Dear design office,

Our rehabilitation engineering group lends equipment to four hospitals. We need a powered walking exoskeleton, a waist frame with two legs worn outside the wearer's own. It is for people with spinal cord injury who cannot move hips, knees or ankles and have little hold of their trunk. They balance on crutches. A therapist walks beside them and needs something to grip. We expect to take 20 a year.

Each unit serves many wearers: up to 100 kg, 380 to 460 mm from hip to knee, 470 to 525 mm from knee to shoe sole, hips 290 to 370 mm across. One technician resets it with hex keys. Wearers keep their own flat shoes, up to 90 mm wide at the heel.

It walks indoors on level floors, a stride of two steps in 8 s or less, for an hour on one charge. The toe must not drop when the foot is lifted, and each leg must be able to turn outwards by 10° so that the wearer can change direction. They must be able to sit on a chair with it on, 90° at hips and knees; their arms help them down and up. Keep it under 25 kg and 620 mm wide, with nothing more than 100 mm behind the wearer's back.

The wearer must be able to reach a stop. After a stop or a loss of power the joints must not swing free.

It has to work with what we own: belts of 50 mm webbing, crutch buttons on 2.4 GHz radio, and 29.4 V, 2 A chargers for seven-cell lithium packs with a 5.5 x 2.1 mm plug. Some sites will later add a pack that slides onto an 80 x 65 mm frame, 9 mm deep; please give it a place on the back.

A small precision machine shop will build it. It has no moulds or press tools for such a run, and one fitter assembles each unit.

## Design

**1. What a stride asks of knee and hip**

The wearer's bones carry his weight, but a bent knee folds under it. I count 1,200 N for wearer and frame. With the longest setting, 470 mm of thigh and 425 mm of shank, a knee bent by 5° stands 19.5 mm off the line from hip to ankle: 1,200 x 0.0195 = 23 N·m. At 15° it would be 70 N·m, so the gait keeps the standing knee within 5° of straight.

The hip works hardest at the end of the swing, 40° forward. A 10 kg thigh, a 6.1 kg lower leg and about 3.7 kg of frame from the knee down ask 13 + 18 + 11 = 42 N·m; the frame's thigh pieces add a little more. This peak comes once in each stride.

Each phase takes 0.75 s. The fastest move is 39° at the hip, 52°/s on average and perhaps twice that at its peak.

**2. Motors at hips and knees, none at the ankles**

Driving the ankles too would put another 1.4 kg of motor and reducer at the far end of each leg, where the hip must swing it. The brief only asks that the toe stays up, and friction is meant to do that.

**3. One drive, used four times**

A flat 90 mm motor gives 0.44 N·m rated and 1.29 N·m peak. Through a 100:1 strain wave reducer at 70 percent that is 31 and 90 N·m, at 2,590 x 6 / 100 = 155°/s. At 50:1 it would give 15 N·m, too little for the standing knee. At 160:1 it would reach only 97°/s, with nothing left over for the swing.

The reducer is rated for 47 N·m and 110 N·m peak, and its crossed roller bearing carries the link, so the joint needs no other bearing. Two 6801 ball bearings carry the rotor shaft. The front one is held both ways by a shoulder and a snap ring; the rear one floats on a wave washer.

A lug on the stop ring runs in a groove of the thigh between rubber buffers. At 90 N·m and 51 mm radius it takes 1,760 N, or 23 MPa of shear at its 78 mm² root.

**4. Hip drive facing in, knee drive facing out**

The hip's output faces the waist frame and its motor lies outside. The knee drive is turned end for end. The output faces of both thigh pieces then meet in one plane, and each joint is 72.5 mm thick over its covers. With both drives the same way round, one thigh plate would need a 10 mm step to lap the other.

**5. Lengths set by screws**

The thigh is two lapped 7075 pieces with rows of M5 holes at 10 mm pitch, from 370 to 470 mm. A telescopic tube would need separate housings for the driver boards; here the lower piece is itself a tub for motor and board.

The shank is slimmer: two 12 mm steel rods, 35 mm apart, clamped in the knee housing and the ankle block. Stops in three positions at each end set 385 to 425 mm. For the shortest wearers the stops come out and the rods stand on the floors of their bores, at 355 mm.

**6. A waist that fits, turns and passes torque**

Hinges slide along a width rail and depth bars and are fixed by six M5 screws in each half. The space between the depth bars goes from 270 to 390 mm. A key and a keeper plate hold each hinge on its bar while the screws are out.

The vertical hinge lets a leg turn outwards by 15°. Its 15 mm shaft passes hip torque in bending: 90 N·m / 327 mm³ = 275 MPa, against 750 MPa yield or more for quenched and tempered 42CrMo4; fatigue at its press fit is to be worked out. Uprights carry a chest belt for the weak trunk, and two handles on the rail serve the therapist. A broad hand is about 95 mm across its four fingers, and a handle of 73 x 28 mm inside would take only three of them; these leave 111 x 40 mm. Their outer feet stand 212 mm from the middle, which makes the rail 440 mm long.

**7. An ankle that holds up the toe but not the wearer**

The wearer stands in a heel tray on the floor, so his weight bypasses the ankle. A spring steel plate joins tray and shank and bears only the frame's 216 N. If the floor pushes under the tray's middle, 69 mm inboard, the plate sees 14.9 N·m. Beside its slot 35 x 3 mm is left: 284 MPa, and 297 MPa across the screw holes, against 965 MPa yield of full-hard 301; fatigue is not yet checked. The slot lets it flex sideways.

A rubber washer, squeezed by 0.6 mm, presses the plate between acetal spacers. I estimate about 2 N·m of friction.

**8. Cuffs that take the drive's force**

At 90 N·m, a calf cuff 180 mm below the knee takes 500 N. Its arm, 25 x 7 mm, reaches 64 mm round the limb: 32 N·m, or about 240 MPa at the countersunk holes. That is half of 7075's yield, so the arms are milled from 7075 plate. Bending them from sheet would need a softer alloy. The thigh cuff, 112 mm from the knee, could see 804 N and about 385 MPa; how far the thigh band relieves it has to be calculated.

**9. Stopping without power**

A holding brake on each motor would thicken all four joints. Instead, relays that close without power short the motor windings, which resists motion but does not hold a load. That will not keep a wearer up: at 5° of bend, 23 N·m folds the knee at 23 / 1.3 = 18°/s, and ever faster. So before a wearer stands in it, each knee needs a brake that grips without power and that the therapist can open by hand; whether the hips need one too must be worked out for stops in mid-step and in sitting down. The stop is a latching button on the chest belt.

**10. Supply, radio and cables**

The chargers fix seven cells: 25.2 V, 10 Ah, 252 Wh. Battery and main board lie one above the other in a shallow aluminium tub on the back. Its cover is ABS, because the antenna sits inside and metal would screen it. One cable feeds each hip driver, with a free loop behind the hip, and a second goes on to the knee with slack for the longest thigh. Nothing runs down the shank, so there are no foot sensors; the crutch buttons start the steps.

**Making, at 20 a year**

- Joint housings, thigh pieces, hinges, ankle blocks: milled 7075-T6. Most pocket corners have radii of 3 mm or more for ordinary cutters.
- Rail, depth bars, back plate, heel trays: milled 6061-T6.
- Uprights: 5 mm 6061-T6 strip, bent at 17.5 mm inside radius, as this temper cracks in tight bends.
- Shafts and rods: turned 42CrMo4; bushes: turned phosphor bronze.
- Ankle plates: laser-cut 301, with the pivot bore ground.
- Thigh and knee covers: milled ABS. Control box: printed ABS. Neither needs a mould.
- Bought: motors, reducers, bearings, encoders, battery, stop button, switch, connectors.

**Assembly and service**

1. Fit bearings, snap rings and rotor shafts to the motor plates.
2. Fit stop rings to the reducers, then reducers and motor plates to the thigh pieces.
3. Add encoders, stators, rotors, driver boards and then the housings.
4. Close the knee covers, join the thighs at length, then fit cable guides and hip covers.
5. Build ankles, rods and trays; clamp the rods into the knees.
6. Build the waist, hang each leg by six M6 screws, then add uprights and belts.

The control box comes off with four screws, the battery strap with four more.

**Check against the brief**

- Wearer of 100 kg: the knee drive meets it within 5° of straight, 23 N·m against 31 rated; strength is open, as in 6 to 8.
- Wearer lengths: met; thigh 370 to 470 mm, knee to shoe sole 461 to 531 mm. The shortest shank steps are 14 mm apart.
- Hip breadth: met, 270 to 390 mm between the depth bars.
- Shoes: met, 100 mm inside the tray.
- Width: met, 548 mm at the widest setting with the legs pointing ahead.
- Behind the back: met, 90 mm from lumbar pad to box. A later pack may stand 66 mm behind its frame.
- Mass: about 22 kg estimated without knee brakes; to be weighed with them.
- Sitting: angles met, hip 110°, knee 106°. The drives cannot raise a wearer alone: at 90° of knee bend the lever from the hip-ankle line is 315 mm, so 378 N·m against 180 from both knees. That leaves 198 / 0.315 = 629 N to the arms; the buyer must say whether they can bear it.
- Turning outwards: the hinges allow 15°, but the belts tie both sides together, and at 10° the waist belt's end moves out by 27 mm. They need elastic inserts; then to be tested with the belts closed.
- Stride: planned at 6 s; to be tested. The hip exceeds its rated torque in swing, so its rms torque over a stride must be worked out and the motor's temperature measured.
- One hour: the pack allows 252 W on average; to be tested.
- Toe held up: to be tested with foot, shoe and tray against the 2 N·m estimated.
- Therapist's grip: met; each handle leaves 111 x 40 mm clear, room for a whole hand.
- Stop in reach: on the left of the chest belt; to be tried with both crutches in hand.
- Joints not free without power: missed. The model has no knee brakes; their torque, their place at the motor and their release by hand have to be worked out, and the damping is to be tested. I estimate 1.3 N·m for each degree a second. This is the main weak spot: one knee bent by 30° under the full load sees 139 N·m, above the reducer's peak, so even with a brake crutches and therapist must take the weight. Whether they can is still to be asked of the buyer.
- Webbing and charger: met; slots from 52 mm, seven cells of 4.2 V, 5.5 x 2.1 mm jack. Radio: 2.4 GHz is fitted; pairing with the crutch buttons is to be tested. The extra pack has its frame but no power lead yet; for that its voltage and plug must be known.
- Resetting with hex keys: met; the setting screws take 2.5, 3 and 4 mm.

design.py (build123d, millimetres) builds the pieces and their assembly, and ends with product, the parts list, where each made piece names the folder of its shop programs. Its other words: bodies: what moves as one, the first standing still; joins: how the copies of a body hold; joints: a tree, each at 0 in the pose drawn; stops: copies that meet at the end of a range; couples: gears, screws, belts and cables; cables: drawn only; order: each copy with the way it comes from, and how far; show: about six seconds of the product at work; slings: cloth or cord fast to two bodies; carries: the load of its use; yearly: how many are made in a year; spec: the ratings, loads, sizes and flows of such a product; drives: what moves each axis; tools: tool points with their payload; balances: it walks, flies, swims or balances. Part 1 of 3:

FILE: design.py
"""Lower limb walking exoskeleton: a waist frame and two legs, each with a driven hip, a driven knee and a friction ankle."""

import functools
import math

from build123d import *


# ---------------------------------------------------------------- setting and pose
PITCH = 10  # of all adjusting holes
HINGE_X, HINGE_Y = -112, 160  # waist hinges as set: they move from -142 to -42 for depth, and from 120 to 180 for width
THIGH, SHANK, ANKLE_HEIGHT = 400, 385, 116  # as set: the thigh goes from 370 to 470, the shank from 355 to 425
HIP_RANGE, KNEE_RANGE, ANKLE_RANGE, WAIST_SWING = (-25, 110), (0, 106), (-15, 36), 15
RIGHT_HIP, RIGHT_KNEE, LEFT_HIP = 34, 41, 9

# ---------------------------------------------------------------- screws and fits
# Bright screws are A2-70, black ones class 12.9. All but those for setting and for covers go in with thread-locker
CLEARANCE = {2: 2.4, 3: 3.4, 4: 4.5, 5: 5.5, 6: 6.6}  # ISO 273 medium
COUNTERBORE = {3: 6, 4: 7.5, 5: 9, 6: 10.5}
THREAD_PITCH = {2: 0.4, 3: 0.5, 4: 0.7, 5: 0.8, 6: 1}
SINK = 2.24  # ISO 10642 head, in diameters
CLOSE_FIT, FIT, SLIP, PRESS, PIN_PRESS = 0.02, 0.04, 0.06, 0.04, 0.02
LEAD_IN, FINE_LEAD_IN = 0.5, 0.3
WALL = 3

# ---------------------------------------------------------------- drive, the same at hips and knees
# Z runs from the thigh's face towards the output, the thigh lies towards -Y. All inside it
JOINT_R, PLATE = 60, 10
RATIO, EFFICIENCY, MOTOR_RATED, MOTOR_PEAK, MOTOR_RPM = 100, 0.7, 0.44, 1.29, 2590  # N m at 6 A and at 18 A
SPLINE_D, SPLINE_BORE, SPLINE_Z, SPLINE_PCD, GEAR_BOLTS = 84, 65, -1.5, 76, 12  # size 25 strain wave reducer, input side
GEAR_D, GEAR_PCD, RACE_Z, GEAR_TOP = 110, 102, (3.5, 19.5), 22.5  # and its output side
WAVE_BORE, WAVE_PCD, WAVE_Z = 24, 30, (2.5, 9)
SPLINE_SEAL, FLANGE_SEAL, SEAL_CORD, SEAL_DEPTH = 67, 91, 1, 0.8
MOTOR_D, MOTOR_HUB, MOTOR_FLANGE, MOTOR_FLANGE_Z, SPIGOT_TOP = 90, 44, 88, (-8, -5), 1
STATOR_BORE, STATOR_PCD, STATOR_Z, ROTOR_Z, SENSOR_Z = 28, 36, (-27.5, -13.5), (-34, -15), -12.5
SHAFT_D, SHAFT_END, SHAFT_FLAT, SHAFT_SHOULDER, SHAFT_TAP = 12, -30, 5, 14.5, 12
BEARING_D, BEARING_WIDTH, BEARING_Z = 21, 5, (-24, -10)  # 6801-2RS
BEARING_SEAT, FLOATING_SEAT, BEARING_SHOULDER = BEARING_D - 0.01, BEARING_D + 0.02, 18  # ISO 286 M6 at the front, H7 at the rear
SNAP_RING, SNAP_GROOVE, SNAP_Z = (1.75, 1, 6), (22.1, 1.1), BEARING_Z[1] + BEARING_WIDTH  # SB 21: width, thickness, gap; its groove's diameter and width
WAVE_WASHER, WASHER_GAP, WASHER_FREE = (17, 20.6, 0.2), 1, 1.4  # bore, outside, thickness; its height as fitted and free
RING_Z, RIM_Z, RING_BORE, SCALE_D, SCALE_THICK = (0.5, 7.5), 8, 88, (112, 118), 1
RING_PIN, RING_PIN_AT, RING_PIN_IN, RING_PIN_SEAT, RING_PIN_HOLE = (2.5, 8), (0, -57.5), 4.5, 2.49, 2.6
STOP_R, STOP_ANGLE, LUG_WIDTH, LUG_HIGH, LUG_ARC = 51, sum(HIP_RANGE) / 2, 8.4, 5, 3  # the lug's angle from its link suits one groove to both hips
BUFFER_D, BUFFER_THICK, STOP_DEPTH, RUN_OUT = 9, 4, 5, 1  # NBR of 90 Shore A: met 1 degree past the controller's limit, solid 4 degrees later
HEAD_R, HEAD_ANGLE, HEAD_SIZE, HEAD_SCREWS, HEAD_FLANGE = 57, 30, (14, 8), 22, 1.6
HOUSING_TOP, OUTPUT_SEAT, CAP_D, CAP_THICK, CAP_SEAT, CAP_SCREW_R, CAP_ANGLE = 29.5, 25.3, 110, 3, 1.5, 50, 15
DRIVER_SOCKETS = {"bus in": (0, -48), "bus out": (-26, 48), "motor": (-5, 48), "encoder": (14, 44), "angle": (-40, 28)}
BUS_VOLTS = 25.2  # seven cells, 29.4 V when full
BOARD_THICK, DRIVER_SIZE, DRIVER_HOLES, BOSS_D, BOSS_HIGH = 1.6, (88, 96), (78, 86), 7, 3

# ---------------------------------------------------------------- thigh
COVER_LENGTH, SHELL_HIGH, LID_HIGH, LID_EDGE, LID_SEAT, SKIN = 202, 21, 9, 4, 4.5, 2.5
ROTOR_SKIN = 3.5  # of the covers over the rotors: 250 N bends it by half of its 2.5 gap
GUARD_R, GUARD_END, CHANNEL, CHANNEL_DEEP, LEG_CABLE = 46.5, -35, 8.5, 13, 6  # the leg cable's way round the hip motor
SPIRAL_WRAP = 10
CLIP_AT, CLIP_REACH, CLIP_TAB = (36, -78), 9, 2
COVER_SCREWS = [(s * x, y) for x, y in ((43, -30), (52, -98), (33.5, -242)) for s in (1, -1)]
ROW_X, RAIL_X, EAR_END, THIGH_BOLTS = 52.5, 45, 271, (243, 263)
UPPER_ROW, LOWER_ROW = range(113, 214, PITCH), range(77, 228, PITCH)
LOWER_LENGTH, LOWER_DEPTH, LUG_Y, NOTCH_ANGLE, NOTCH_R, POCKET_DEPTH = 248, 29.5, 257, 225, 14, 7
RAIL_HOLES, RAIL_HOLE_D = [(48.5, -82), (-48.5, -82)], 2.5
HIP_DRIVER_Y, KNEE_DRIVER_Y = -165, -156
INNER_SCREWS = [(37.5, 37.5), (-37.5, 37.5), (53, -62), (53, -241), (-53, -241)]
INNER_THICK, BULGE_R, BULGE_HIGH, BULGE_NECK = 3, 49, 7.5, (44, 75)
GUIDE_WIDTH, GUIDE_Y, GUIDE_Z, GUIDE_SCREWS = 70, (-62, -100, -170), (33, 40), [(20, -89), (-20, -89)]
GUIDE_NOSE, GUIDE_WAY, CABLE_WAY_Y = 18, 24, -77  # its nose tapers, to stay 25 from the depth bar at full flexion
BAND_Y, BAND_TILT, BAND_SCREWS, BAND_THICK, BAND_WIDTH = -140, 25, 66, 3, 70
MOUNT_POSTS, MOUNT_THICK, THIGH_CUFF, CALF_CUFF = [(36, -92), (-36, -92)], 8, 112, 180
MOUNT_FOOT, MOUNT_LIFT = 10, INNER_THICK + 0.2
TONGUE_WIDTH, TONGUE_TOP, TONGUE_Z, TONGUE_BLEND, TONGUE_BEVEL = 60, 161, (13, 29), 60, 1.5

# ---------------------------------------------------------------- shank and foot
ROD_D, ROD_X, ROD_Z, BLOCK_Z, BLOCK_WIDTH = 12, 17.5, -20.5, (-31, -10.5), 55
SOCKET_START, SOCKET_END, SOCKET_TOP, SOCKET_TIP, ANKLE_TOP = 56, 125, 19, -6.5, 90
CLAMP_AT, CLAMP_X, CLAMP_SIZE, CLAMP_SEAT = 15, 7.5, (44, 20), -15
STOP_HOLES, STOP_SIZE = (35, 45, 55), (44, 10, 6)
STOP_AT, KNEE_ROD_BORE, ANKLE_ROD_BORE = STOP_HOLES[2], 64, 66  # with its stop taken out, a rod goes down to the floor of its bore
ROD_IN = STOP_AT - STOP_SIZE[1] / 2
ROD_LENGTH = SHANK - SOCKET_END - ANKLE_TOP + 2 * ROD_IN
CUFF_CLAMP_HIGH, CUFF_CLAMP_OUT, CUFF_CLAMP_IN, CLAMP_GAP = 24, 9, 16, 0.5
ANKLE_R, ANKLE_FACE, SPACER_D, SPACER_THICK, ELASTIC, SQUEEZE = 23, -19.5, 36, 1, 3, 0.6  # rubber of 50 Shore A
TRUNNION_D, PIVOT_D, ANKLE_CAP_D, ANKLE_CAP_THICK = 14, 18, 38, 4
ANKLE_PIN, ANKLE_PIN_R, ANKLE_PIN_IN = (6, 10), 22, 6.5
FLEX_WIDTH, FLEX_THICK, FLEX_LENGTH, FLEX_SLOT, FLEX_SCREWS_Y = 50, 3, 110, (50, 15, 62), -98
FLEX_Z, FLEX_ROOM = ANKLE_FACE - SPACER_THICK - FLEX_THICK, 0.8
ANKLE_CAP_Z = FLEX_Z - SPACER_THICK - ELASTIC + SQUEEZE
TRAY_WIDTH, TRAY_X, TRAY_HIGH, TRAY_WALL, TRAY_FLOOR, TRAY_Y, TOE_OUT = 110, (-77, 80), 60, 5, 4, 69, 5
TRAY_SLOPE, TRAY_SLOT_AT, TRAY_SLOT, TRAY_BAR, HEEL_WINDOW = 35, (43, 28), (54, 5), 5, (-35, 27, 25)
SOLE_THICK, TREAD_THICK = 4, 1.5
TRAY_SCREWS = [(x, 0, ANKLE_HEIGHT - SOLE_THICK + FLEX_SCREWS_Y) for x in (-ROD_X, 0, ROD_X)]
ARM_THICK, ARM_WIDTH, ARM_BACK, ARM_HOLES = 7, 25, -80, (-22.5, -7.5, 7.5, 22.5)
CUFF_Y, CUFF_THICK, CUFF_HIGH, CUFF_HOLES, CUFF_WING, CUFF_BAR, CUFF_SLOT = 68, 3, 60, (-10, 0, 10), 35, 6, (52, 4)
ARM_CORNER, CUFF_CORNER, PAD_CORNER = 8, 4, 6
WEBBING, WEBBING_THICK, PADDING = 50, 1.5, 5

# ---------------------------------------------------------------- waist
BAR_HIGH, BAR_THICK, BAR_ROW, BAR_LEVEL, HINGE_GAP = 60, 10, 23.5, 91, 1
RAIL_LENGTH, RAIL_LEVEL, RAIL_ROW = 440, BAR_LEVEL + BAR_HIGH + HINGE_GAP, range(60, 161, PITCH)
DEPTH_BAR_X, DEPTH_ROW, BELT_BAR = (-128, 47), range(-122, 19, PITCH), 4
TONGUE_SCREWS = [(x, y) for x in (-20, 0, 20) for y in (-15, 15)]
HINGE_R, HINGE_LENGTH, HINGE_BASE, HINGE_CAP = 15, 70, 6, 4
HINGE_POCKET, HINGE_COUNTERBORE = (14.5, 66, 32), 11  # from, to, high
HINGE_PIN, HINGE_PIN_R, HINGE_PIN_IN, GROOVE_ANGLE, GROOVE_DEEP = (5, 20), 11.6, 15, 190, 4.5
HINGE_SCREWS = [(x, y) for x in (20, 40, 60) for y in (-BAR_ROW, BAR_ROW)]
KEY_SCREWS, KEY_WIDTH, KEY_HIGH, KEY_RECESS, KEY_PLATE, KEY_PLATE_THICK = (30, 60), 10, 6.2, 4, 18, 3.5
HINGE_SHAFT, HINGE_TAP, BUSH_D, BUSH_FLANGE, BUSH_LENGTH = 15, 13, 16.6, 17.8, 12
HINGE_END_PLAY = 0.3  # of the leaf with its two bushes, between block and lower cap
BACK_SCREWS = [(x, y) for x in (-52, 52) for y in (-15, 15)]
HANDLE_FEET, HANDLE_D, HANDLE_OUT, HANDLE_R, HANDLE_TAP = ((212, 15), (95, -15)), 10, 45, 15, 13  # 111 x 40 clear inside, for a whole hand
BACK_THICK, BACK_TOP, TUB_DEPTH, TUB_FLOOR, TUB_BOSS = 5, 240, 16, 4, 10
BOX_SIZE, BOX_R, BOX_LEVEL, BOX_DEPTH, BOX_BEVEL, BOX_SEAT = 180, 38, 40, 54, 15, 46
BOX_SCREWS = [(x, y) for x in (-83, 83) for y in (-27, 23)]
SWITCH_AT, GLAND_AT, JACK_AT = (-2, 30), (42, 32), (-44, 32)  # on the left wall
PENDANT, PENDANT_AT, PENDANT_BACK, MUSHROOM_D, STOP_CABLE = (34, 58, 24), 56, 4, 30, 4  # the stop, on the left of the chest belt
ANTENNA, ANTENNA_AT = (40, 10, 0.3), (-35, 58)
GROMMET_Y, GROMMET = -4, (14, 12)
DOCK_SIZE, DOCK_LEVEL, DOCK_SEAT = (80, 65, 9), 195.5, 4
DOCK_SCREWS = [(x, y) for x in (-30, 30) for y in (-22.5, 22.5)]
BATTERY, BATTERY_LEVEL, BATTERY_SEAT, STRAP_THICK, STRAP_WIDTH = (134, 70, 57), 5, 2.5, 1.5, 50
BATTERY_PAD, BATTERY_GAP = (46, 60, 3), 2
STRAP_SCREWS = [(x, y) for x in (-16, 16) for y in (-44, 44)]
MAIN_SIZE, MAIN_LEVEL, MAIN_CORNER = (150, 68), 89, 20
MAIN_SOCKETS = {"leg": (69, -8), "battery": (-10, -28), "switch": (-46, -29), "charge": (-28, -29), "stop": (-46, 29), "thermistor": (28, -29), "antenna": (50, 14)}
MAIN_SCREWS = [(x, y) for x in (-58, 18, 58) for y in (-28, 28)]
UPRIGHT_THICK, UPRIGHT_FOOT, UPRIGHT_BENDS, UPRIGHT_LEANS, UPRIGHT_HEAD = 5, 122, (172, 235), (8.5, -4.5), (38, 66)
UPRIGHT_SCREWS, UPRIGHT_NOTCH = [(-21, 130), (21, 130), (0, 151)], (18, 140)
EXTENSION, EXTENSION_START, EXTENSION_X, EXTENSION_SLOT = (60, 130, 6), 4, 12.5, (54, 6, 34)
EXTENSION_ROW = range(15, 116, 20)

UP, DOWN = (0, 0, 1), (0, 0, -1)
ON_FLOOR = (Align.CENTER, Align.CENTER, Align.MIN)
HIP_Y = HINGE_Y + HINGE_R + BAR_THICK + TONGUE_Z[1]  # the thigh's face, from the middle


# ================================================================ geometry helpers
def sin(angle):
    return math.sin(math.radians(angle))


def cos(angle):
    return math.cos(math.radians(angle))


def polar(r, angle):
    return r * cos(angle), r * sin(angle)


def circle_of(pcd, count, start=0):
    return [polar(pcd / 2, start + k * 360 / count) for k in range(count)]


def grid(size, y=0):
    return [(a * size[0] / 2, y + b * size[1] / 2) for a in (-1, 1) for b in (-1, 1)]


def at(spots, z, dy=0):
    return [(x, y + dy, z) for x, y in spots]


def level(z):
    return Plane.XY.offset(z)


def facing(spot, out):
    return Location(Plane(spot, z_dir=out))


def corners(sketch):
    """The vertices of a sketch where two edges meet at an angle."""
    def ways(vertex):
        return [e.tangent_at(t) for e in sketch.edges() for t in (0, 1) if (e.position_at(t) - Vector(vertex)).length < 1e-5]
    return ShapeList(v for v in sketch.vertices() if abs(ways(v)[0].dot(ways(v)[1])) < 0.999)


def rim(part, z, d=None):
    """The outer edges of the largest face at height z, or the circle of diameter d there."""
    if d:
        return [e for e in part.edges().filter_by(GeomType.CIRCLE).filter_by_position(Axis.Z, z, z) if abs(2 * e.radius - d) < 1e-4]
    return max(part.faces().filter_by(Plane.XY).filter_by_position(Axis.Z, z, z), key=lambda f: f.area).outer_wire().edges()


def layer(sketch, z0, z1, mode=Mode.ADD):
    extrude(sketch.moved(Pos(0, 0, z0)), amount=z1 - z0, dir=UP, mode=mode)


def pocket(sketch, z0, z1):
    layer(sketch, z0, z1, Mode.SUBTRACT)


def discs(d, spots=((0, 0),)):
    with BuildSketch() as sketch:
        with Locations(*spots):
            Circle(d / 2)
    return sketch.sketch


def panel(x0, x1, y0, y1, r=0):
    with BuildSketch() as sketch:
        with Locations(((x0 + x1) / 2, (y0 + y1) / 2)):
            RectangleRounded(abs(x1 - x0), abs(y1 - y0), r) if r else Rectangle(abs(x1 - x0), abs(y1 - y0))
    return sketch.sketch


def centred(width, height, r=0, y=0):
    return panel(-width / 2, width / 2, y - height / 2, y + height / 2, r)


def slot(a, b, width):
    with BuildSketch() as sketch:
        SlotCenterPoint(((a[0] + b[0]) / 2, (a[1] + b[1]) / 2), b, width)
    return sketch.sketch


def arc_slot(r, start, end, width):
    with BuildSketch() as sketch:
        with BuildLine(mode=Mode.PRIVATE) as path:
            CenterArc((0, 0), r, start, end - start)
        SlotArc(path.edge(), width)
    return sketch.sketch


def polygon(points):
    with BuildSketch() as sketch:
        with BuildLine():
            Polyline(points, close=True)
        make_face()
    return sketch.sketch


def spin(profile, mode=Mode.ADD):
    """Revolves a profile of (radius, z) about Z."""
    revolve(polygon(profile).moved(Rot(90, 0, 0)), Axis.Z, mode=mode)


def ring(bore, outside, z0, z1, mode=Mode.ADD):
    spin([(bore / 2, z0), (outside / 2, z0), (outside / 2, z1), (bore / 2, z1)], mode)


def bevel(d, z, size):
    """Chamfers the upper edge of a round boss."""
    spin([(d / 2 - size, z), (d / 2, z - size), (d / 2 + 1, z - size), (d / 2 + 1, z)], Mode.SUBTRACT)


def holes(spots, out, d, depth, head=()):
    """Holes that enter at the spots, against the direction out; head is the mouth's profile of (radius, z)."""
    with BuildPart(mode=Mode.PRIVATE) as tool:
        spin([(0, 0), *(head or [(d / 2, 0)]), (d / 2, -depth), (0, -depth)])
    with Locations(*[facing(spot, out) for spot in spots]):
        add(tool.part, mode=Mode.SUBTRACT)


def clear_holes(spots, out, m, depth):
    holes(spots, out, CLEARANCE[m], depth)


def bored_holes(spots, out, m, depth, seat):
    r = COUNTERBORE[m] / 2
    holes(spots, out, CLEARANCE[m], depth, [(r, 0), (r, -seat), (CLEARANCE[m] / 2, -seat)])


def sunk_holes(spots, out, m, depth):
    r = SINK * m / 2
    holes(spots, out, CLEARANCE[m], depth, [(r, 0), (CLEARANCE[m] / 2, CLEARANCE[m] / 2 - r)])


def seat(spots, out, d, depth, lead_in=LEAD_IN):
    """A bore with its lead-in."""
    holes(spots, out, d, depth, [(d / 2 + lead_in, 0), (d / 2, -lead_in)])


def runs(path):
    """The straight runs (start, end, heading) of a strip that passes round circles (x, y, radius); a positive radius turns left."""
    out = []
    for (x0, y0, r0), (x1, y1, r1) in zip(path, path[1:]):
        heading = math.degrees(math.atan2(y1 - y0, x1 - x0) - math.asin((r1 - r0) / math.hypot(x1 - x0, y1 - y0)))
        right = Vector(sin(heading), -cos(heading))
        out.append((Vector(x0, y0) + right * r0, Vector(x1, y1) + right * r1, heading))
    return out


def bends(path):
    """The angle of each bend, positive to the left."""
    straight = runs(path)
    return [(b[2] - a[2]) % 360 if r > 0 else -((a[2] - b[2]) % 360) for a, b, (_, _, r) in zip(straight, straight[1:], path[1:])]


def strip_section(path, thick):
    """The section of a bent strip whose middle follows the path."""
    straight = runs(path)
    with BuildSketch() as sketch:
        with BuildLine():
            for side in (thick / 2, -thick / 2):
                for start, end, heading in straight:
                    Line(start + Vector(polar(side, heading + 90)), end + Vector(polar(side, heading + 90)))
                for (x, y, r), (_, _, heading), angle in zip(path[1:], straight, bends(path)):
                    ThreePointArc(*[Vector(x, y) + Vector(polar(r - side, heading - 90 + angle * k / 2)) for k in range(3)])
            for point, heading in ((straight[0][0], straight[0][2]), (straight[-1][1], straight[-1][2])):
                Line(point + Vector(polar(thick / 2, heading + 90)), point + Vector(polar(thick / 2, heading - 90)))
        make_face()
    return sketch.sketch


def strip(path, thick, width):
    layer(strip_section(path, thick), -width / 2, width / 2)


def both_halves(half, y=0):
    """A path followed by its mirror image about the line Y = y."""
    return [*half, *[(x, 2 * y - v, r) for x, v, r in reversed(half)]]


def looped(bar, section, bow, tail, y=0):
    """A strap that bows from a bar to that bar's mirror image; each end is folded round its bar and back on itself."""
    (x, v), (wide, thick), r = bar, section, 1.5 * WEBBING_THICK
    if thick - wide > 2 * WEBBING_THICK:  # a flat bar takes two folds
        eye = [(x - wide / 2 + WEBBING_THICK, v + s * (thick / 2 - WEBBING_THICK + 0.5), -r) for s in (-1, 1)]
    else:
        eye = [(x, v, -(math.hypot(wide, thick) + WEBBING_THICK) / 2)]
    start, _, heading = runs([eye[-1], bow])[0]
    end = start + Vector(polar(tail, heading)) + Vector(polar(WEBBING_THICK + 0.4, heading - 90))
    return both_halves([(end.X, end.Y, 0), *eye, bow], y)


def lining(path, first, last, thick, leg):
    """The path of a pad that lies inside the bends first to last of a strip of that thickness."""
    inner = [(x, y, r - math.copysign((thick + PADDING) / 2, r)) for x, y, r in path]
    before, after = runs(path[first - 1:first + 1])[0], runs(path[last:last + 2])[0]
    ends = [Vector(*inner[k][:2]) + Vector(polar(inner[k][2], run[2] - 90)) + Vector(polar(way * leg, run[2])) for k, run, way in ((first, before, -1), (last, after, 1))]
    return [(ends[0].X, ends[0].Y, 0), *inner[first:last + 1], (ends[1].X, ends[1].Y, 0)]


# ---------------------------------------------------------------- patterns
SPLINE_BOLTS, GEAR_SCREWS = circle_of(SPLINE_PCD, GEAR_BOLTS), circle_of(GEAR_PCD, GEAR_BOLTS)
WAVE_SCREWS, STATOR_SCREWS = circle_of(WAVE_PCD, 4, 45), circle_of(STATOR_PCD, 3, 90)
RING_SCREWS = GEAR_SCREWS[1::2]
BUFFER_REACH = LUG_ARC / 2 + RUN_OUT + math.degrees((LUG_WIDTH + BUFFER_D) / 2 / STOP_R)  # from the lug's middle at a limit to the buffer's
CAP_SCREWS = circle_of(2 * CAP_SCREW_R, 2, 90 - CAP_ANGLE)
HEAD_PLACE = Rot(0, 0, HEAD_ANGLE) * Pos(0, -HEAD_R)
HEAD_HOLES = [(-HEAD_SCREWS / 2, 0), (HEAD_SCREWS / 2, 0)]
CLAMP_SCREWS = [(-CLAMP_X, 0), (CLAMP_X, 0)]
HINGE_PIN_SPOT = polar(HINGE_PIN_R, 90 - GROOVE_ANGLE)
BAND_HOLES = [polar(s * BAND_SCREWS / 2, tilt) for tilt in (BAND_TILT, -BAND_TILT) for s in (1, -1)]
BAND_EYES = [polar(s * BAND_SCREWS / 2, tilt) for tilt in (0, 2 * BAND_TILT, -2 * BAND_TILT) for s in (1, -1)]  # along and across the band; each leg uses four

# ---------------------------------------------------------------- paths of bent pieces
ARM_PATH = [(33, ARM_THICK / 2, 0), (ARM_BACK + 12, ARM_THICK + 12, -12 - ARM_THICK / 2), (ARM_BACK - ARM_THICK / 2, CUFF_Y + 18, 0)]
CUFF_BEND = (ARM_BACK + CUFF_THICK + 12, CUFF_Y - 17, -12 - CUFF_THICK / 2)
WING = Pos(*CUFF_BEND[:2]) * Rot(0, 0, CUFF_WING - 90) * Pos(21, CUFF_BEND[2])  # the wing's tip, X along it
CUFF_PATH = both_halves([(WING.position.X, WING.position.Y, 0), CUFF_BEND], CUFF_Y)
THIGH_STRAP_PATH, CALF_STRAP_PATH = (looped(tuple((WING * Pos(-CUFF_BAR / 2, 0)).position)[:2], (CUFF_BAR, CUFF_THICK), (front - 52, CUFF_Y - 5, 52), 45, CUFF_Y) for front in (86, 63))
FOOT_STRAP_PATH = looped((0, -(TRAY_WIDTH - TRAY_WALL) / 2), (TRAY_BAR, TRAY_WALL), (42, -5, 42), 30)
BAND_PATH = [(36, 153.4, 0), (-12, 88.4, 65), (-38, 41.5, 40), (45, 66.5, 65), (44, 85, 65), (-6, 150, 0)]
UPRIGHT_R = 20
upright_knee = Pos(UPRIGHT_BENDS[1], (UPRIGHT_BENDS[1] - UPRIGHT_BENDS[0]) * math.tan(math.radians(UPRIGHT_LEANS[0])) + UPRIGHT_THICK / 2)
UPRIGHT_TOP = upright_knee * Rot(0, 0, UPRIGHT_LEANS[1])  # the upper flat: X along it, Y towards the wearer
UPRIGHT_PATH = [(UPRIGHT_FOOT, UPRIGHT_THICK / 2, 0),
                (UPRIGHT_BENDS[0] - UPRIGHT_R * math.tan(math.radians(UPRIGHT_LEANS[0] / 2)), UPRIGHT_THICK / 2 + UPRIGHT_R, UPRIGHT_R),
                (*tuple((UPRIGHT_TOP * Pos(UPRIGHT_R * math.tan(math.radians((UPRIGHT_LEANS[0] - UPRIGHT_LEANS[1]) / 2)), -UPRIGHT_R)).position)[:2], -UPRIGHT_R),
                (*tuple((UPRIGHT_TOP * Pos(UPRIGHT_HEAD[1], 0)).position)[:2], 0)]
EXTENSION_PLACE = UPRIGHT_TOP * Location(Plane((EXTENSION_START, UPRIGHT_THICK / 2, 0), x_dir=(0, 0, 1), z_dir=(0, 1, 0)))
EXTENSION_SCREWS = [(x, y) for y in EXTENSION_ROW for x in (-EXTENSION_X, EXTENSION_X)]
CHEST_SLOT = (EXTENSION_PLACE * Pos(0, EXTENSION[1] / 2 + EXTENSION_SLOT[2], EXTENSION[2] / 2)).position
CHEST_BAR = (EXTENSION[0] / 2 - BELT_BAR / 2, CHEST_SLOT.Y + TONGUE_Z[1] - HIP_Y)
CHEST_SECTION = (BELT_BAR, EXTENSION[2] + WEBBING * sin(-UPRIGHT_LEANS[1]))
WAIST_BELT_PATH = looped((DEPTH_BAR_X[1] - BELT_BAR / 2, -(HINGE_Y + HINGE_R + BAR_THICK / 2)), (BELT_BAR, BAR_THICK), (60, -50, 100), 45)
CHEST_BELT_PATH = looped(CHEST_BAR, CHEST_SECTION, (38, -45, 100), 45)
BACK_BELT_PATH = looped(CHEST_BAR, (BELT_BAR, CHEST_SECTION[1] + 4), (5, -55, 85), 45)
belt_start, _, belt_heading = runs(CHEST_BELT_PATH)[2]
pendant_spot = belt_start + Vector(polar(PENDANT_AT, belt_heading))
PENDANT_PLACE = Location(Plane((pendant_spot.X, -pendant_spot.Y, 0), x_dir=Vector(polar(-1, -belt_heading)), z_dir=Vector(polar(1, 90 - belt_heading))))
STRAP_R = 2.25
strap_side, strap_top = BATTERY[1] / 2 + 0.7 + STRAP_THICK / 2, BATTERY[2] + BATTERY_SEAT + BATTERY_GAP - TUB_BOSS + STRAP_THICK / 2
BATTERY_STRAP_PATH = both_halves([(STRAP_THICK / 2, -49, 0), (STRAP_THICK / 2 + STRAP_R, -strap_side - STRAP_R, -STRAP_R), (strap_top - STRAP_R, STRAP_R - strap_side, STRAP_R)])
HANDLE_SPAN = math.dist(*HANDLE_FEET)

# Webbing and padding: path, thickness, width
SOFT = {
    "waist_belt": (WAIST_BELT_PATH, WEBBING_THICK, WEBBING),
    "chest_belt": (CHEST_BELT_PATH, WEBBING_THICK, WEBBING),
    "back_belt": (BACK_BELT_PATH, WEBBING_THICK, WEBBING),
    "thigh_strap": (THIGH_STRAP_PATH, WEBBING_THICK, WEBBING),
    "calf_strap": (CALF_STRAP_PATH, WEBBING_THICK, WEBBING),
    "foot_strap": (FOOT_STRAP_PATH, WEBBING_THICK, WEBBING),
    "thigh_band": (BAND_PATH, BAND_THICK, BAND_WIDTH),
    "waist_pad": (lining(WAIST_BELT_PATH, 3, 4, WEBBING_THICK, 8), PADDING, 70),
    "chest_pad": (lining(CHEST_BELT_PATH, 3, 4, WEBBING_THICK, 8), PADDING, 105),
    "back_belt_pad": (lining(BACK_BELT_PATH, 3, 4, WEBBING_THICK, 8), PADDING, 70),
    "thigh_pad": (lining(THIGH_STRAP_PATH, 2, 3, WEBBING_THICK, 8), PADDING, 80),
    "calf_pad": (lining(CALF_STRAP_PATH, 2, 3, WEBBING_THICK, 8), PADDING, 105),
    "cuff_pad": (lining(CUFF_PATH, 1, 2, CUFF_THICK, 10), PADDING, 85),
}


# ================================================================ drive
def make_motor_plate():
    """Carries the stator and both rotor bearings, and clamps the thigh's web to the circular spline.
    Its spigot, turned with the front bearing's seat, centres in the spline's own bore. The front bearing takes the wave generator's thrust
    both ways, between its shoulder and a snap ring; the rear one floats on a wave washer."""
    pilot, boss, nose = (SPLINE_BORE - CLOSE_FIT) / 2, (STATOR_BORE - FIT) / 2, SPLINE_Z - 1
    back, front = MOTOR_FLANGE_Z
    with BuildPart() as part:
        spin([(0, SPIGOT_TOP), (pilot - FINE_LEAD_IN, SPIGOT_TOP), (pilot, SPIGOT_TOP - FINE_LEAD_IN), (pilot, front), (MOTOR_FLANGE / 2, front), (MOTOR_FLANGE / 2, back),
              (MOTOR_HUB / 2, back), (MOTOR_HUB / 2, SENSOR_Z), (boss, SENSOR_Z), (boss, BEARING_Z[0] + LEAD_IN), (boss - LEAD_IN, BEARING_Z[0]), (0, BEARING_Z[0])])
        pocket(discs(SPLINE_BORE - 2 * WALL), nose, SPIGOT_TOP)
        holes([(0, 0, nose)], UP, BEARING_SHOULDER, nose - BEARING_Z[0])
        seat([(0, 0, nose)], UP, BEARING_SEAT, nose - BEARING_Z[1])
        ring(BEARING_SHOULDER, SNAP_GROOVE[0], SNAP_Z, SNAP_Z + SNAP_GROOVE[1], Mode.SUBTRACT)
        seat([(0, 0, BEARING_Z[0])], DOWN, FLOATING_SEAT, BEARING_WIDTH + WASHER_GAP)
        clear_holes(at(SPLINE_BOLTS, back), DOWN, 4, front - back)
        holes(at(STATOR_SCREWS, SENSOR_Z), DOWN, 3, 7.5)
    return part.part


def make_rotor_shaft():
    """The rotor sits on the flat at one end, the wave generator on the flange at the other."""
    pilot, top, shoulder = (WAVE_BORE - CLOSE_FIT) / 2, WAVE_Z[0] + 5, BEARING_Z[1] + BEARING_WIDTH
    flange = WAVE_PCD / 2 + 3.5
    with BuildPart() as part:
        spin([(0, top), (pilot - LEAD_IN, top), (pilot, top - LEAD_IN), (pilot, WAVE_Z[0]), (flange, WAVE_Z[0]), (flange, SPLINE_Z), (SHAFT_SHOULDER / 2, SPLINE_Z),
              (SHAFT_SHOULDER / 2, shoulder), (SHAFT_D / 2, shoulder), (SHAFT_D / 2, SHAFT_END + LEAD_IN), (SHAFT_D / 2 - LEAD_IN, SHAFT_END), (0, SHAFT_END)])
        pocket(panel(-SHAFT_D, SHAFT_D, SHAFT_FLAT, SHAFT_D), SHAFT_END, BEARING_Z[0] - 0.5)
        holes([(0, 0, SHAFT_END)], DOWN, 4, SHAFT_TAP)
        holes(at(WAVE_SCREWS, SPLINE_Z), DOWN, 3, WAVE_Z[0] - SPLINE_Z)
    return part.part


def make_bearing_spacer():
    with BuildPart() as part:
        ring(SHAFT_D + 0.2, SHAFT_SHOULDER, BEARING_Z[0] + BEARING_WIDTH, BEARING_Z[1])
    return part.part


def make_stop_ring_right():
    """The band between thigh and housing. Its lug is the joint's hard stop, its dowel clocks it to the link, and it carries the angle scale."""
    lug = 90 - STOP_ANGLE
    with BuildPart() as part:
        ring(RING_BORE, 2 * JOINT_R, *RING_Z)
        seat([(0, 0, RING_Z[1])], UP, GEAR_D, RING_Z[1] - RACE_Z[0])
        ring(SCALE_D[0], 2 * JOINT_R, RING_Z[0], RING_Z[0] + SCALE_THICK, Mode.SUBTRACT)
        layer(arc_slot(STOP_R, lug - LUG_ARC / 2, lug + LUG_ARC / 2, LUG_WIDTH), RING_Z[0] - LUG_HIGH, RING_Z[0])
        sunk_holes(at(RING_SCREWS, RING_Z[0]), DOWN, 4, RACE_Z[0] - RING_Z[0])
        holes(at([RING_PIN_AT], RING_Z[1]), UP, RING_PIN_SEAT, RING_PIN_IN)
    return part.part


def make_stop_ring_left():
    return mirror(make_stop_ring_right(), Plane.YZ)


def make_stop_buffer():
    with BuildPart() as part:
        layer(discs(BUFFER_D), 0, BUFFER_THICK)
    return part.part


def make_joint_cap():
    with BuildPart() as part:
        layer(discs(CAP_D), 0, CAP_THICK)
        chamfer(rim(part, CAP_THICK), 1)
        for x, y in CAP_SCREWS:
            pocket(slot((x, y), (1.2 * x, 1.2 * y), 6.5), CAP_SEAT, CAP_THICK)
        clear_holes(at(CAP_SCREWS, CAP_SEAT), UP, 3, CAP_SEAT)
    return part.part


def cap_tab_outline():
    with BuildSketch() as sketch:
        add(panel(-9, 9, -14, 11, 2))
        Circle(CLEARANCE[3] / 2, mode=Mode.SUBTRACT)
    return sketch.sketch


def make_cap_tab():
    """A small bright tab under the lower screw of the right knee cap."""
    with BuildPart() as part:
        layer(cap_tab_outline(), 0, 1)
    return part.part


def groove_ends(limits):
    """The angles of the two buffers, for a joint with those limits and a right-hand stop ring."""
    return 90 - STOP_ANGLE + limits[0] - BUFFER_REACH, 90 - STOP_ANGLE + limits[1] + BUFFER_REACH


def drive_seat(limits):
    """Cuts the seats of reducer, motor plate and angle sensor, and the stop groove, into a thigh piece."""
    seat([(0, 0, 0)], UP, SPLINE_D, -SPLINE_Z, FINE_LEAD_IN)
    holes([(0, 0, -PLATE)], DOWN, MOTOR_FLANGE + 1, PLATE + MOTOR_FLANGE_Z[1])
    seat([(0, 0, MOTOR_FLANGE_Z[1])], DOWN, SPLINE_BORE + 0.4, PLATE / 2)
    clear_holes(at(SPLINE_BOLTS, SPLINE_Z), UP, 4, PLATE / 2)
    pocket(arc_slot(STOP_R, *groove_ends(limits), BUFFER_D), -STOP_DEPTH, 0)
    pocket(centred(HEAD_SIZE[0] + 0.4, HEAD_SIZE[1] + 0.4, 3.2).moved(HEAD_PLACE), -PLATE, 0)
    holes([(HEAD_PLACE * Pos(x, y, -PLATE)).position for x, y in HEAD_HOLES], DOWN, 2, 7)


def driver_bosses(y):
    layer(discs(BOSS_D, grid(DRIVER_HOLES, y)), -PLATE - BOSS_HIGH, -PLATE)
    holes(at(grid(DRIVER_HOLES, y), -PLATE - BOSS_HIGH), DOWN, 3, PLATE)


def output_seat():
    """Cuts the reducer's bore, its ring of screws, the hole for the stop ring's dowel and the cap's screws into a hip or knee housing.
    The housing seats on the flexspline's flange alone: its rim stands clear of the stop ring."""
    seat([(0, 0, RIM_Z)], DOWN, GEAR_D, GEAR_TOP - RIM_Z)
    holes(at([RING_PIN_AT], RIM_Z), DOWN, RING_PIN_HOLE, RING_PIN[1] - RING_PIN_IN + 0.5)
    pocket(discs(RING_BORE), GEAR_TOP + SKIN, HOUSING_TOP)
    bored_holes(at(GEAR_SCREWS, HOUSING_TOP), UP, 4, HOUSING_TOP - GEAR_TOP, HOUSING_TOP - OUTPUT_SEAT)
    holes(at(CAP_SCREWS, HOUSING_TOP), UP, 3, HOUSING_TOP - GEAR_TOP)


def make_driver_board():
    with BuildPart() as part:
        layer(centred(*DRIVER_SIZE, 3), 0, BOARD_THICK)
        holes(at(grid(DRIVER_HOLES), BOARD_THICK), UP, 3.2, BOARD_THICK)
    return part.part


# ================================================================ thigh
def tongue_outline(flare=0):
    """flare widens the round part, so that the bevel along the tongue runs out short of it."""
    with BuildSketch() as outline:
        Circle(JOINT_R + flare)
        add(slot((0, 0), (0, TONGUE_TOP - TONGUE_WIDTH / 2), TONGUE_WIDTH))
        fillet(corners(outline.sketch_local), TONGUE_BLEND)
    return outline.sketch


def bevelled_outline():
    return tongue_outline(4 * TONGUE_BEVEL)


def make_hip_housing():
    """The fixed side of the hip, with the tongue that rises to the waist."""
    top = HOUSING_TOP + CAP_THICK
    with BuildPart() as part:
        layer(bevelled_outline(), *TONGUE_Z)
        chamfer(rim(part, TONGUE_Z[0]), TONGUE_BEVEL)
        with BuildSketch(level(TONGUE_Z[0])):
            add(centred(3 * JOINT_R, 3 * JOINT_R))
            add(tongue_outline(), mode=Mode.SUBTRACT)
        extrude(amount=TONGUE_Z[1] - TONGUE_Z[0], mode=Mode.SUBTRACT)
        layer(discs(2 * JOINT_R), RIM_Z, TONGUE_Z[0])
        layer(discs(2 * JOINT_R), TONGUE_Z[1], top)
        bevel(2 * JOINT_R, top, 1)
        pocket(discs(CAP_D + 0.6), HOUSING_TOP, top)
        output_seat()
        bored_holes(at(TONGUE_SCREWS, TONGUE_Z[0], BAR_LEVEL), DOWN, 6, TONGUE_Z[1] - TONGUE_Z[0], 6)
        holes(at(UPRIGHT_SCREWS, TONGUE_Z[1]), UP, 5, 11)
    return part.part


def oblong(inset=0):
    return slot((0, 0), (0, -COVER_LENGTH), 2 * (JOINT_R - inset))


def make_upper_thigh():
    with BuildPart() as part:
        with BuildSketch(level(-PLATE)) as outline:
            add(oblong())
            for s in (1, -1):
                add(panel(s * RAIL_X, s * JOINT_R, -EAR_END, -COVER_LENGTH))
            fillet(corners(outline.sketch_local).filter_by_position(Axis.Y, -EAR_END + 1, 0), 6)
            fillet(corners(outline.sketch_local), 5)
        extrude(amount=PLATE)
        pocket(panel(-RAIL_X, RAIL_X, -218, -100, 9), -POCKET_DEPTH, 0)
        pocket(slot((-6, CABLE_WAY_Y), (6, CABLE_WAY_Y), 18), -PLATE, 0)  # way of the knee cable
        drive_seat(HIP_RANGE)
        driver_bosses(HIP_DRIVER_Y)
        holes([(s * ROW_X, -y, 0) for s in (1, -1) for y in UPPER_ROW], UP, 5, PLATE)
        bored_holes([(s * ROW_X, -y, -PLATE) for s in (1, -1) for y in THIGH_BOLTS], DOWN, 5, PLATE, 4)
        holes(at(COVER_SCREWS, -PLATE), DOWN, 3, 8)
        holes(at(GUIDE_SCREWS, 0), UP, 4, PLATE)
        holes([(s * CLIP_AT[0], CLIP_AT[1], -PLATE) for s in (1, -1)], DOWN, 3, 8)
    return part.part


def cover_room():
    """The room inside shell and lid: close round the motor, and wide between the lugs of the lower screws."""
    with BuildSketch() as room:
        add(oblong(WALL))
        add(panel(-JOINT_R, JOINT_R, GUARD_END, JOINT_R), mode=Mode.SUBTRACT)
        Circle(GUARD_R)
        for x, y in COVER_SCREWS[2:]:
            add(slot((x, y), (2 * x, y if y > -COVER_LENGTH else 2 * y + COVER_LENGTH), 8), mode=Mode.SUBTRACT)
        fillet(corners(room.sketch_local), 3.2)
    return room.sketch


def make_thigh_shell():
    """The white wall round hip motor and driver; a channel keeps the leg cable off the rotor."""
    with BuildPart() as part:
        layer(oblong(), 0, SHELL_HIGH)
        pocket(cover_room(), 0, SHELL_HIGH)
        with BuildSketch(level(SHELL_HIGH)):
            add(oblong(WALL))
            add(oblong(WALL + CHANNEL), mode=Mode.SUBTRACT)
            add(panel(-JOINT_R, JOINT_R, GUARD_END - CHANNEL, JOINT_R), mode=Mode.INTERSECT)
            add(panel(-11, 11, JOINT_R - CHANNEL, JOINT_R + 1))  # window of the leg cable
        extrude(amount=-CHANNEL_DEEP, mode=Mode.SUBTRACT)
        clear_holes(at(COVER_SCREWS, SHELL_HIGH), UP, 3, SHELL_HIGH)
    return part.part


def make_thigh_cover():
    with BuildPart() as part:
        layer(oblong(), 0, LID_HIGH)
        fillet(rim(part, LID_HIGH), LID_EDGE)
        pocket(cover_room(), 0, LID_HIGH - ROTOR_SKIN)
        bored_holes(at(COVER_SCREWS, LID_HIGH), UP, 3, LID_HIGH, LID_HIGH - LID_SEAT)
    return part.part


def lower_thigh_outline():
    """Round at the knee, and notched at the back for the bent shank."""
    with BuildSketch() as outline:
        with BuildLine():
            knee = CenterArc((0, 0), JOINT_R, 0, NOTCH_ANGLE)
            notch = JernArc(knee @ 1, knee % 1, NOTCH_R, -120)
            heel = notch @ 1 + notch % 1 * ((-JOINT_R - (notch @ 1).X) / (notch % 1).X)
            Polyline(notch @ 1, heel, (-JOINT_R, -LOWER_LENGTH), (JOINT_R, -LOWER_LENGTH), knee @ 0)
        make_face()
        fillet(corners(outline.sketch_local).sort_by(Axis.Y)[-1], 6.2)
        fillet(corners(outline.sketch_local), 4)
    return outline.sketch


def make_lower_thigh_left():
    """A tub for knee motor and driver, open to the wearer, with a row of holes on each rail."""
    with BuildPart() as part:
        with BuildSketch(level(-PLATE)) as plate:
            add(lower_thigh_outline())
            for s in (1, -1):
                add(slot((s * ROW_X, -LUG_Y), (s * ROW_X, 20 - LUG_Y), 2 * (JOINT_R - ROW_X)))
            fillet(corners(plate.sketch_local), 4.2)
        extrude(amount=PLATE)
        layer(lower_thigh_outline(), -LOWER_DEPTH, -PLATE)
        with BuildSketch(level(-LOWER_DEPTH)) as room:
            add(lower_thigh_outline())
            offset(amount=-WALL)
            for x, y in INNER_SCREWS:
                if y < -LOWER_ROW[-1]:
                    add(panel(x - math.copysign(5, x), 2 * x, y + 5, y - 20), mode=Mode.SUBTRACT)
                else:
                    add(slot((x, y), (2 * x, 2 * y if y > 0 else y), 8), mode=Mode.SUBTRACT)
            add(discs(12, MOUNT_POSTS), mode=Mode.SUBTRACT)
            fillet(corners(room.sketch_local), 3.2)
        extrude(amount=LOWER_DEPTH - PLATE, mode=Mode.SUBTRACT)
        pocket(centred(22, 4 * WALL, y=-LOWER_LENGTH), -LOWER_DEPTH, 13 - LOWER_DEPTH)  # way of the knee cable
        pocket(panel(-RAIL_X, RAIL_X, 8 - LOWER_LENGTH, -80, 6), -POCKET_DEPTH, 0)
        drive_seat(KNEE_RANGE)
        driver_bosses(KNEE_DRIVER_Y)
        holes([(s * ROW_X, -y, 0) for s in (1, -1) for y in LOWER_ROW], UP, 5, PLATE)
        clear_holes([(s * ROW_X, -LUG_Y, 0) for s in (1, -1)], UP, 5, PLATE)
        holes(at(RAIL_HOLES, 0), UP, RAIL_HOLE_D, PLATE)
        holes(at(INNER_SCREWS, -LOWER_DEPTH), DOWN, 3, 10)
        holes(at(MOUNT_POSTS, -LOWER_DEPTH), DOWN, 5, 14)
    return part.part


def make_lower_thigh_right():
    return mirror(make_lower_thigh_left(), Plane.YZ)


def keyhole(inset):
    with BuildSketch() as outline:
        Circle(BULGE_R - inset)
        add(panel(inset - BULGE_NECK[0] / 2, BULGE_NECK[0] / 2 - inset, inset - BULGE_NECK[1], 0, 9 - inset))
        fillet(corners(outline.sketch_local), 8.5 + inset)
    return outline.sketch


def make_inner_cover_left():
    """Closes the lower thigh; the keyhole bulge clears the knee motor."""
    top = -INNER_THICK - BULGE_HIGH
    with BuildPart() as part:
        layer(lower_thigh_outline(), -INNER_THICK, 0)
        layer(keyhole(0), top, -INNER_THICK)
        chamfer(rim(part, top), 1.5)
        pocket(keyhole(SKIN), top + ROTOR_SKIN, 0)
        clear_holes(at(INNER_SCREWS, 0), UP, 3, INNER_THICK)
        holes(at(MOUNT_POSTS, 0), UP, MOUNT_FOOT + 0.5, INNER_THICK)
    return part.part


def make_inner_cover_right():
    return mirror(make_inner_cover_left(), Plane.YZ)


def make_cable_guide():
    """Leads the knee cable out of the upper thigh, shields its slack and carries the thigh band."""
    half, (top, block, end), (under, face) = GUIDE_WIDTH / 2, GUIDE_Y, GUIDE_Z
    with BuildPart() as part:
        with BuildSketch() as outline:
            add(polygon([(GUIDE_NOSE / 2, top), (-GUIDE_NOSE / 2, top), (-half, block), (-half, end), (half, end), (half, block)]))
            fillet(outline.vertices(), 6)
        extrude(amount=face)
        pocket(panel(-GUIDE_WIDTH, GUIDE_WIDTH, end, block), 0, under)
        pocket(panel(-GUIDE_WAY / 2, GUIDE_WAY / 2, end, top - 5, 8.5), 0, under)
        pocket(panel(-23, 23, end + 7, end + 52, 3.2), under, face)
        bored_holes(at(GUIDE_SCREWS, face), UP, 4, face, face - 7)
        holes(at(BAND_HOLES, face, BAND_Y), UP, 4, face - under)
    return part.part


def make_cuff_mount():
    """Its two feet pass through the cover, so that its screws clamp metal only."""
    with BuildPart() as part:
        layer(panel(-45, 45, -THIGH_CUFF - 13, MOUNT_POSTS[0][1] + 10, 8), -MOUNT_THICK, 0)
        layer(discs(MOUNT_FOOT, MOUNT_POSTS), 0, MOUNT_LIFT)
        sunk_holes(at(MOUNT_POSTS, -MOUNT_THICK), DOWN, 5, MOUNT_THICK + MOUNT_LIFT)
        holes([(x, -THIGH_CUFF, 0) for x in ARM_HOLES], UP, 5, MOUNT_THICK)
    return part.part


# ================================================================ shank
def rod_seats(end, depth):
    """Cuts two rod bores, the clamp's pocket and the length stop's pocket into a block that ends at Y = end."""
    inner, outer = BLOCK_Z
    seat([(s * ROD_X, end, ROD_Z) for s in (1, -1)], (0, 1, 0), ROD_D, depth)
    pocket(centred(CLAMP_SIZE[0] + 0.4, CLAMP_SIZE[1] + 0.4, 3.2, end - CLAMP_AT), inner, ROD_Z)
    pocket(centred(STOP_SIZE[0] + 0.4, 2 * PITCH + STOP_SIZE[1] + 0.4, 3.2, end - STOP_HOLES[1]), inner, ROD_Z)
    bored_holes(at(CLAMP_SCREWS, outer, end - CLAMP_AT), UP, 5, outer - ROD_Z, outer - CLAMP_SEAT)
    holes([(0, end - y, outer) for y in STOP_HOLES], UP, 4, outer - ROD_Z)


def make_knee_housing():
    """The output side of the knee; its socket reaches in under the lower thigh."""
    half, shoulder = BLOCK_WIDTH / 2, JOINT_R + 2
    with BuildPart() as part:
        with BuildSketch(level(BLOCK_Z[0])) as outline:
            Circle(JOINT_R)
            add(polygon([(half + 9, 0), (half, SOCKET_END), (-half, SOCKET_END), (-half - 9, 0)]))
            fillet(corners(outline.sketch_local).filter_by_position(Axis.Y, 0, JOINT_R), 55)
        extrude(amount=SOCKET_TOP - BLOCK_Z[0])
        with BuildSketch(Plane.YZ):
            add(polygon([(shoulder, SOCKET_TOP), (SOCKET_END, SOCKET_TIP), (SOCKET_END, SOCKET_TOP)]))
        extrude(amount=JOINT_R, both=True, mode=Mode.SUBTRACT)
        layer(discs(2 * JOINT_R), SOCKET_TOP, HOUSING_TOP)
        bevel(2 * JOINT_R, HOUSING_TOP, 1)
        with BuildSketch(level(BLOCK_Z[0])):
            Circle(JOINT_R + 1)
            add(panel(-shoulder, shoulder, -shoulder, SOCKET_START))
        extrude(amount=RIM_Z - BLOCK_Z[0], mode=Mode.SUBTRACT)
        pocket(panel(3 - half, half - 3, JOINT_R + 5, SOCKET_END - 3, 4.2), BLOCK_Z[1], SOCKET_TOP)
        output_seat()
        rod_seats(SOCKET_END, KNEE_ROD_BORE)
    return part.part


def make_shank_rod():
    r = (ROD_D - SLIP) / 2
    with BuildPart() as part:
        Cylinder(r, ROD_LENGTH, align=ON_FLOOR)
        chamfer(part.edges().filter_by(GeomType.CIRCLE), LEAD_IN)
    return part.part


def rod_grooves(length):
    holes([(s * ROD_X, length, 0) for s in (1, -1)], (0, 1, 0), ROD_D - SLIP, 2 * length)


def make_rod_clamp():
    """Two screws draw it onto both rods; its origin lies between their axes."""
    with BuildPart() as part:
        layer(centred(*CLAMP_SIZE, 3), BLOCK_Z[0] - ROD_Z, -2 * CLAMP_GAP)
        rod_grooves(CLAMP_SIZE[1])
        holes(at(CLAMP_SCREWS, 0), UP, 5, ROD_Z - BLOCK_Z[0])
    return part.part


def make_rod_stop():
    """The rod ends butt on it; one of three holes sets the shank's length."""
    with BuildPart() as part:
        layer(centred(*STOP_SIZE[:2], 3), -STOP_SIZE[2], 0)
        clear_holes([(0, 0, 0)], UP, 4, STOP_SIZE[2])
    return part.part


def cuff_clamp_half(thick):
    layer(centred(BLOCK_WIDTH, CUFF_CLAMP_HIGH), CLAMP_GAP, thick)
    rod_grooves(CUFF_CLAMP_HIGH)


def make_cuff_clamp_outer():
    with BuildPart() as part:
        cuff_clamp_half(CUFF_CLAMP_OUT)
        fillet(part.edges().filter_by(Axis.Y).group_by(Axis.Z)[-1], 5)
        sunk_holes(at(CLAMP_SCREWS, CUFF_CLAMP_OUT), UP, 5, CUFF_CLAMP_OUT)
    return part.part

def make_cuff_clamp_inner():
    with BuildPart() as part:
        cuff_clamp_half(CUFF_CLAMP_IN)
        fillet(part.edges().filter_by(Axis.Y).group_by(Axis.Z)[-1], 5)
        holes(at(CLAMP_SCREWS, CUFF_CLAMP_IN), UP, 5, CUFF_CLAMP_IN)
    return part.part


def strip_ends(part, path, r):
    """Rounds the four corners of a bent strip."""
    for x, y, _ in (path[0], path[-1]):
        fillet([e for e in part.edges() if math.dist(tuple(e.center())[:2], (x, y)) < 1e-4], r)


def make_cuff_arm():
    """Milled from plate: it passes up to 500 N from the drive to the limb."""
    with BuildPart() as part:
        strip(ARM_PATH, ARM_THICK, ARM_WIDTH)
        strip_ends(part, ARM_PATH, ARM_CORNER)
        sunk_holes([(x, ARM_THICK, 0) for x in ARM_HOLES], (0, 1, 0), 5, ARM_THICK)
        holes([(ARM_BACK, CUFF_Y + y, 0) for y in CUFF_HOLES], (1, 0, 0), 3, ARM_THICK)
    return part.part


def make_cuff_plate():
    with BuildPart() as part:
        strip(CUFF_PATH, CUFF_THICK, CUFF_HIGH)
        strip_ends(part, CUFF_PATH, CUFF_CORNER)
        wing = Plane(WING * Pos(-CUFF_BAR - CUFF_SLOT[1] / 2, 0) * Rot(90, 0, 0))
        with BuildSketch(wing):
            SlotOverall(*CUFF_SLOT, rotation=90)
        eye = extrude(amount=CUFF_THICK, both=True, mode=Mode.SUBTRACT)
        mirror(eye, Plane.XZ.offset(-CUFF_Y), mode=Mode.SUBTRACT)
        sunk_holes([(ARM_BACK + CUFF_THICK, CUFF_Y + y, 0) for y in CUFF_HOLES], (1, 0, 0), 3, CUFF_THICK)
    return part.part


def make_ankle_block():
    """The ankle's trunnion is in one with it; its length sets how far the cap squeezes the elastic washer."""
    half, (inner, outer) = BLOCK_WIDTH / 2, BLOCK_Z
    with BuildPart() as part:
        with BuildSketch(level(inner)):
            with BuildLine():
                round_end = CenterArc((0, 0), ANKLE_R, 184, 172)
                Polyline(round_end @ 1, (half, 60), (half, ANKLE_TOP), (-half, ANKLE_TOP), (-half, 60), round_end @ 0)
            make_face()
        extrude(amount=outer - inner)
        chamfer(rim(part, outer), 2)
        with BuildSketch(level(inner)):
            Circle(FLEX_WIDTH / 2 + FLEX_ROOM)
            add(panel(-BLOCK_WIDTH, BLOCK_WIDTH, -BLOCK_WIDTH, 18))
        extrude(amount=ANKLE_FACE - inner, mode=Mode.SUBTRACT)
        rod_seats(ANKLE_TOP, ANKLE_ROD_BORE)
        layer(discs(TRUNNION_D + PRESS), ANKLE_CAP_Z, ANKLE_FACE)
        chamfer(rim(part, ANKLE_CAP_Z), LEAD_IN)
        holes([(0, 0, outer)], UP, 5, outer - ANKLE_CAP_Z)
        holes([(0, ANKLE_PIN_R, ANKLE_FACE)], DOWN, ANKLE_PIN[0] - PIN_PRESS, ANKLE_PIN_IN)
    return part.part


def flexible_plate_outline():
    """The notch in its head takes the stop pin, and the slot lets it bend sideways."""
    half, (length, width, drop), notch = FLEX_WIDTH / 2, FLEX_SLOT, ANKLE_PIN[0] + 0.2
    flank = math.degrees(math.asin(notch / 2 / ANKLE_PIN_R))
    low, high = ANKLE_RANGE[0] - flank, ANKLE_RANGE[1] + flank
    with BuildSketch() as outline:
        Circle(half)
        add(panel(-half, half, -FLEX_LENGTH, 0))
        fillet(corners(outline.sketch_local), 3)
        add(arc_slot(ANKLE_PIN_R, 90 - ANKLE_RANGE[1], 90 - ANKLE_RANGE[0], notch), mode=Mode.SUBTRACT)
        add(polygon([polar(r, 90 - a) for r, a in ((ANKLE_PIN_R, high), (2 * half, high), (2 * half, low), (ANKLE_PIN_R, low), (ANKLE_PIN_R + 1, (low + high) / 2))]), mode=Mode.SUBTRACT)
        add(slot((0, (length - width) / 2 - drop), (0, (width - length) / 2 - drop), width), mode=Mode.SUBTRACT)
        add(discs(CLEARANCE[5], [(x, FLEX_SCREWS_Y) for x, _, _ in TRAY_SCREWS]), mode=Mode.SUBTRACT)
        Circle(PIVOT_D / 2, mode=Mode.SUBTRACT)
    return outline.sketch


def make_flexible_plate():
    with BuildPart() as part:
        layer(flexible_plate_outline(), 0, FLEX_THICK)
    return part.part


def make_friction_spacer():
    with BuildPart() as part:
        ring(PIVOT_D + 0.3, SPACER_D, 0, SPACER_THICK)
    return part.part


def make_elastic_washer():
    with BuildPart() as part:
        ring(PIVOT_D + 1, SPACER_D - 1, 0, ELASTIC)
    return part.part


def make_ankle_bush():
    """The ankle's plain bearing: greased bronze, pressed on the trunnion, in the plate's ground bore."""
    r, low = (PIVOT_D - SLIP) / 2, ANKLE_CAP_Z + 0.2
    with BuildPart() as part:
        spin([(0, low), (r - FINE_LEAD_IN, low), (r, low + FINE_LEAD_IN), (r, ANKLE_FACE), (0, ANKLE_FACE)])
        seat([(0, 0, ANKLE_FACE)], UP, TRUNNION_D, ANKLE_FACE - low, FINE_LEAD_IN)
    return part.part


def end_cap(d, thick):
    layer(discs(d), 0, thick)
    bevel(d, thick, 2)
    sunk_holes([(0, 0, thick)], UP, 5, thick)


def make_ankle_cap():
    with BuildPart() as part:
        end_cap(ANKLE_CAP_D, ANKLE_CAP_THICK)
    return part.part


TRAY_PLACE = Pos(0, TRAY_Y) * Rot(0, 0, -TOE_OUT)  # the right tray's middle line, from the flexible plate's face


def tray_plan(inset, front):
    """The heel's half round and the two straight sides, about the tray's middle line."""
    r = TRAY_WIDTH / 2 - inset
    with BuildSketch() as plan:
        with BuildLine():
            heel = CenterArc((TRAY_X[0] + TRAY_WIDTH / 2, 0), r, 90, 180)
            Polyline(heel @ 1, (front, -r), (front, r), heel @ 0)
        make_face()
    return plan.sketch


def tray_side(s):
    """The plane on which one wall's slope and strap slot are drawn: origin in the slot, X down the slope."""
    x = (TRAY_PLACE * Pos(TRAY_SLOT_AT[0], s * (TRAY_WIDTH - TRAY_WALL) / 2)).position
    return Plane((x.X, x.Y, TRAY_SLOT_AT[1]), x_dir=(cos(TRAY_SLOPE), 0, -sin(TRAY_SLOPE)), z_dir=(0, -1, 0))
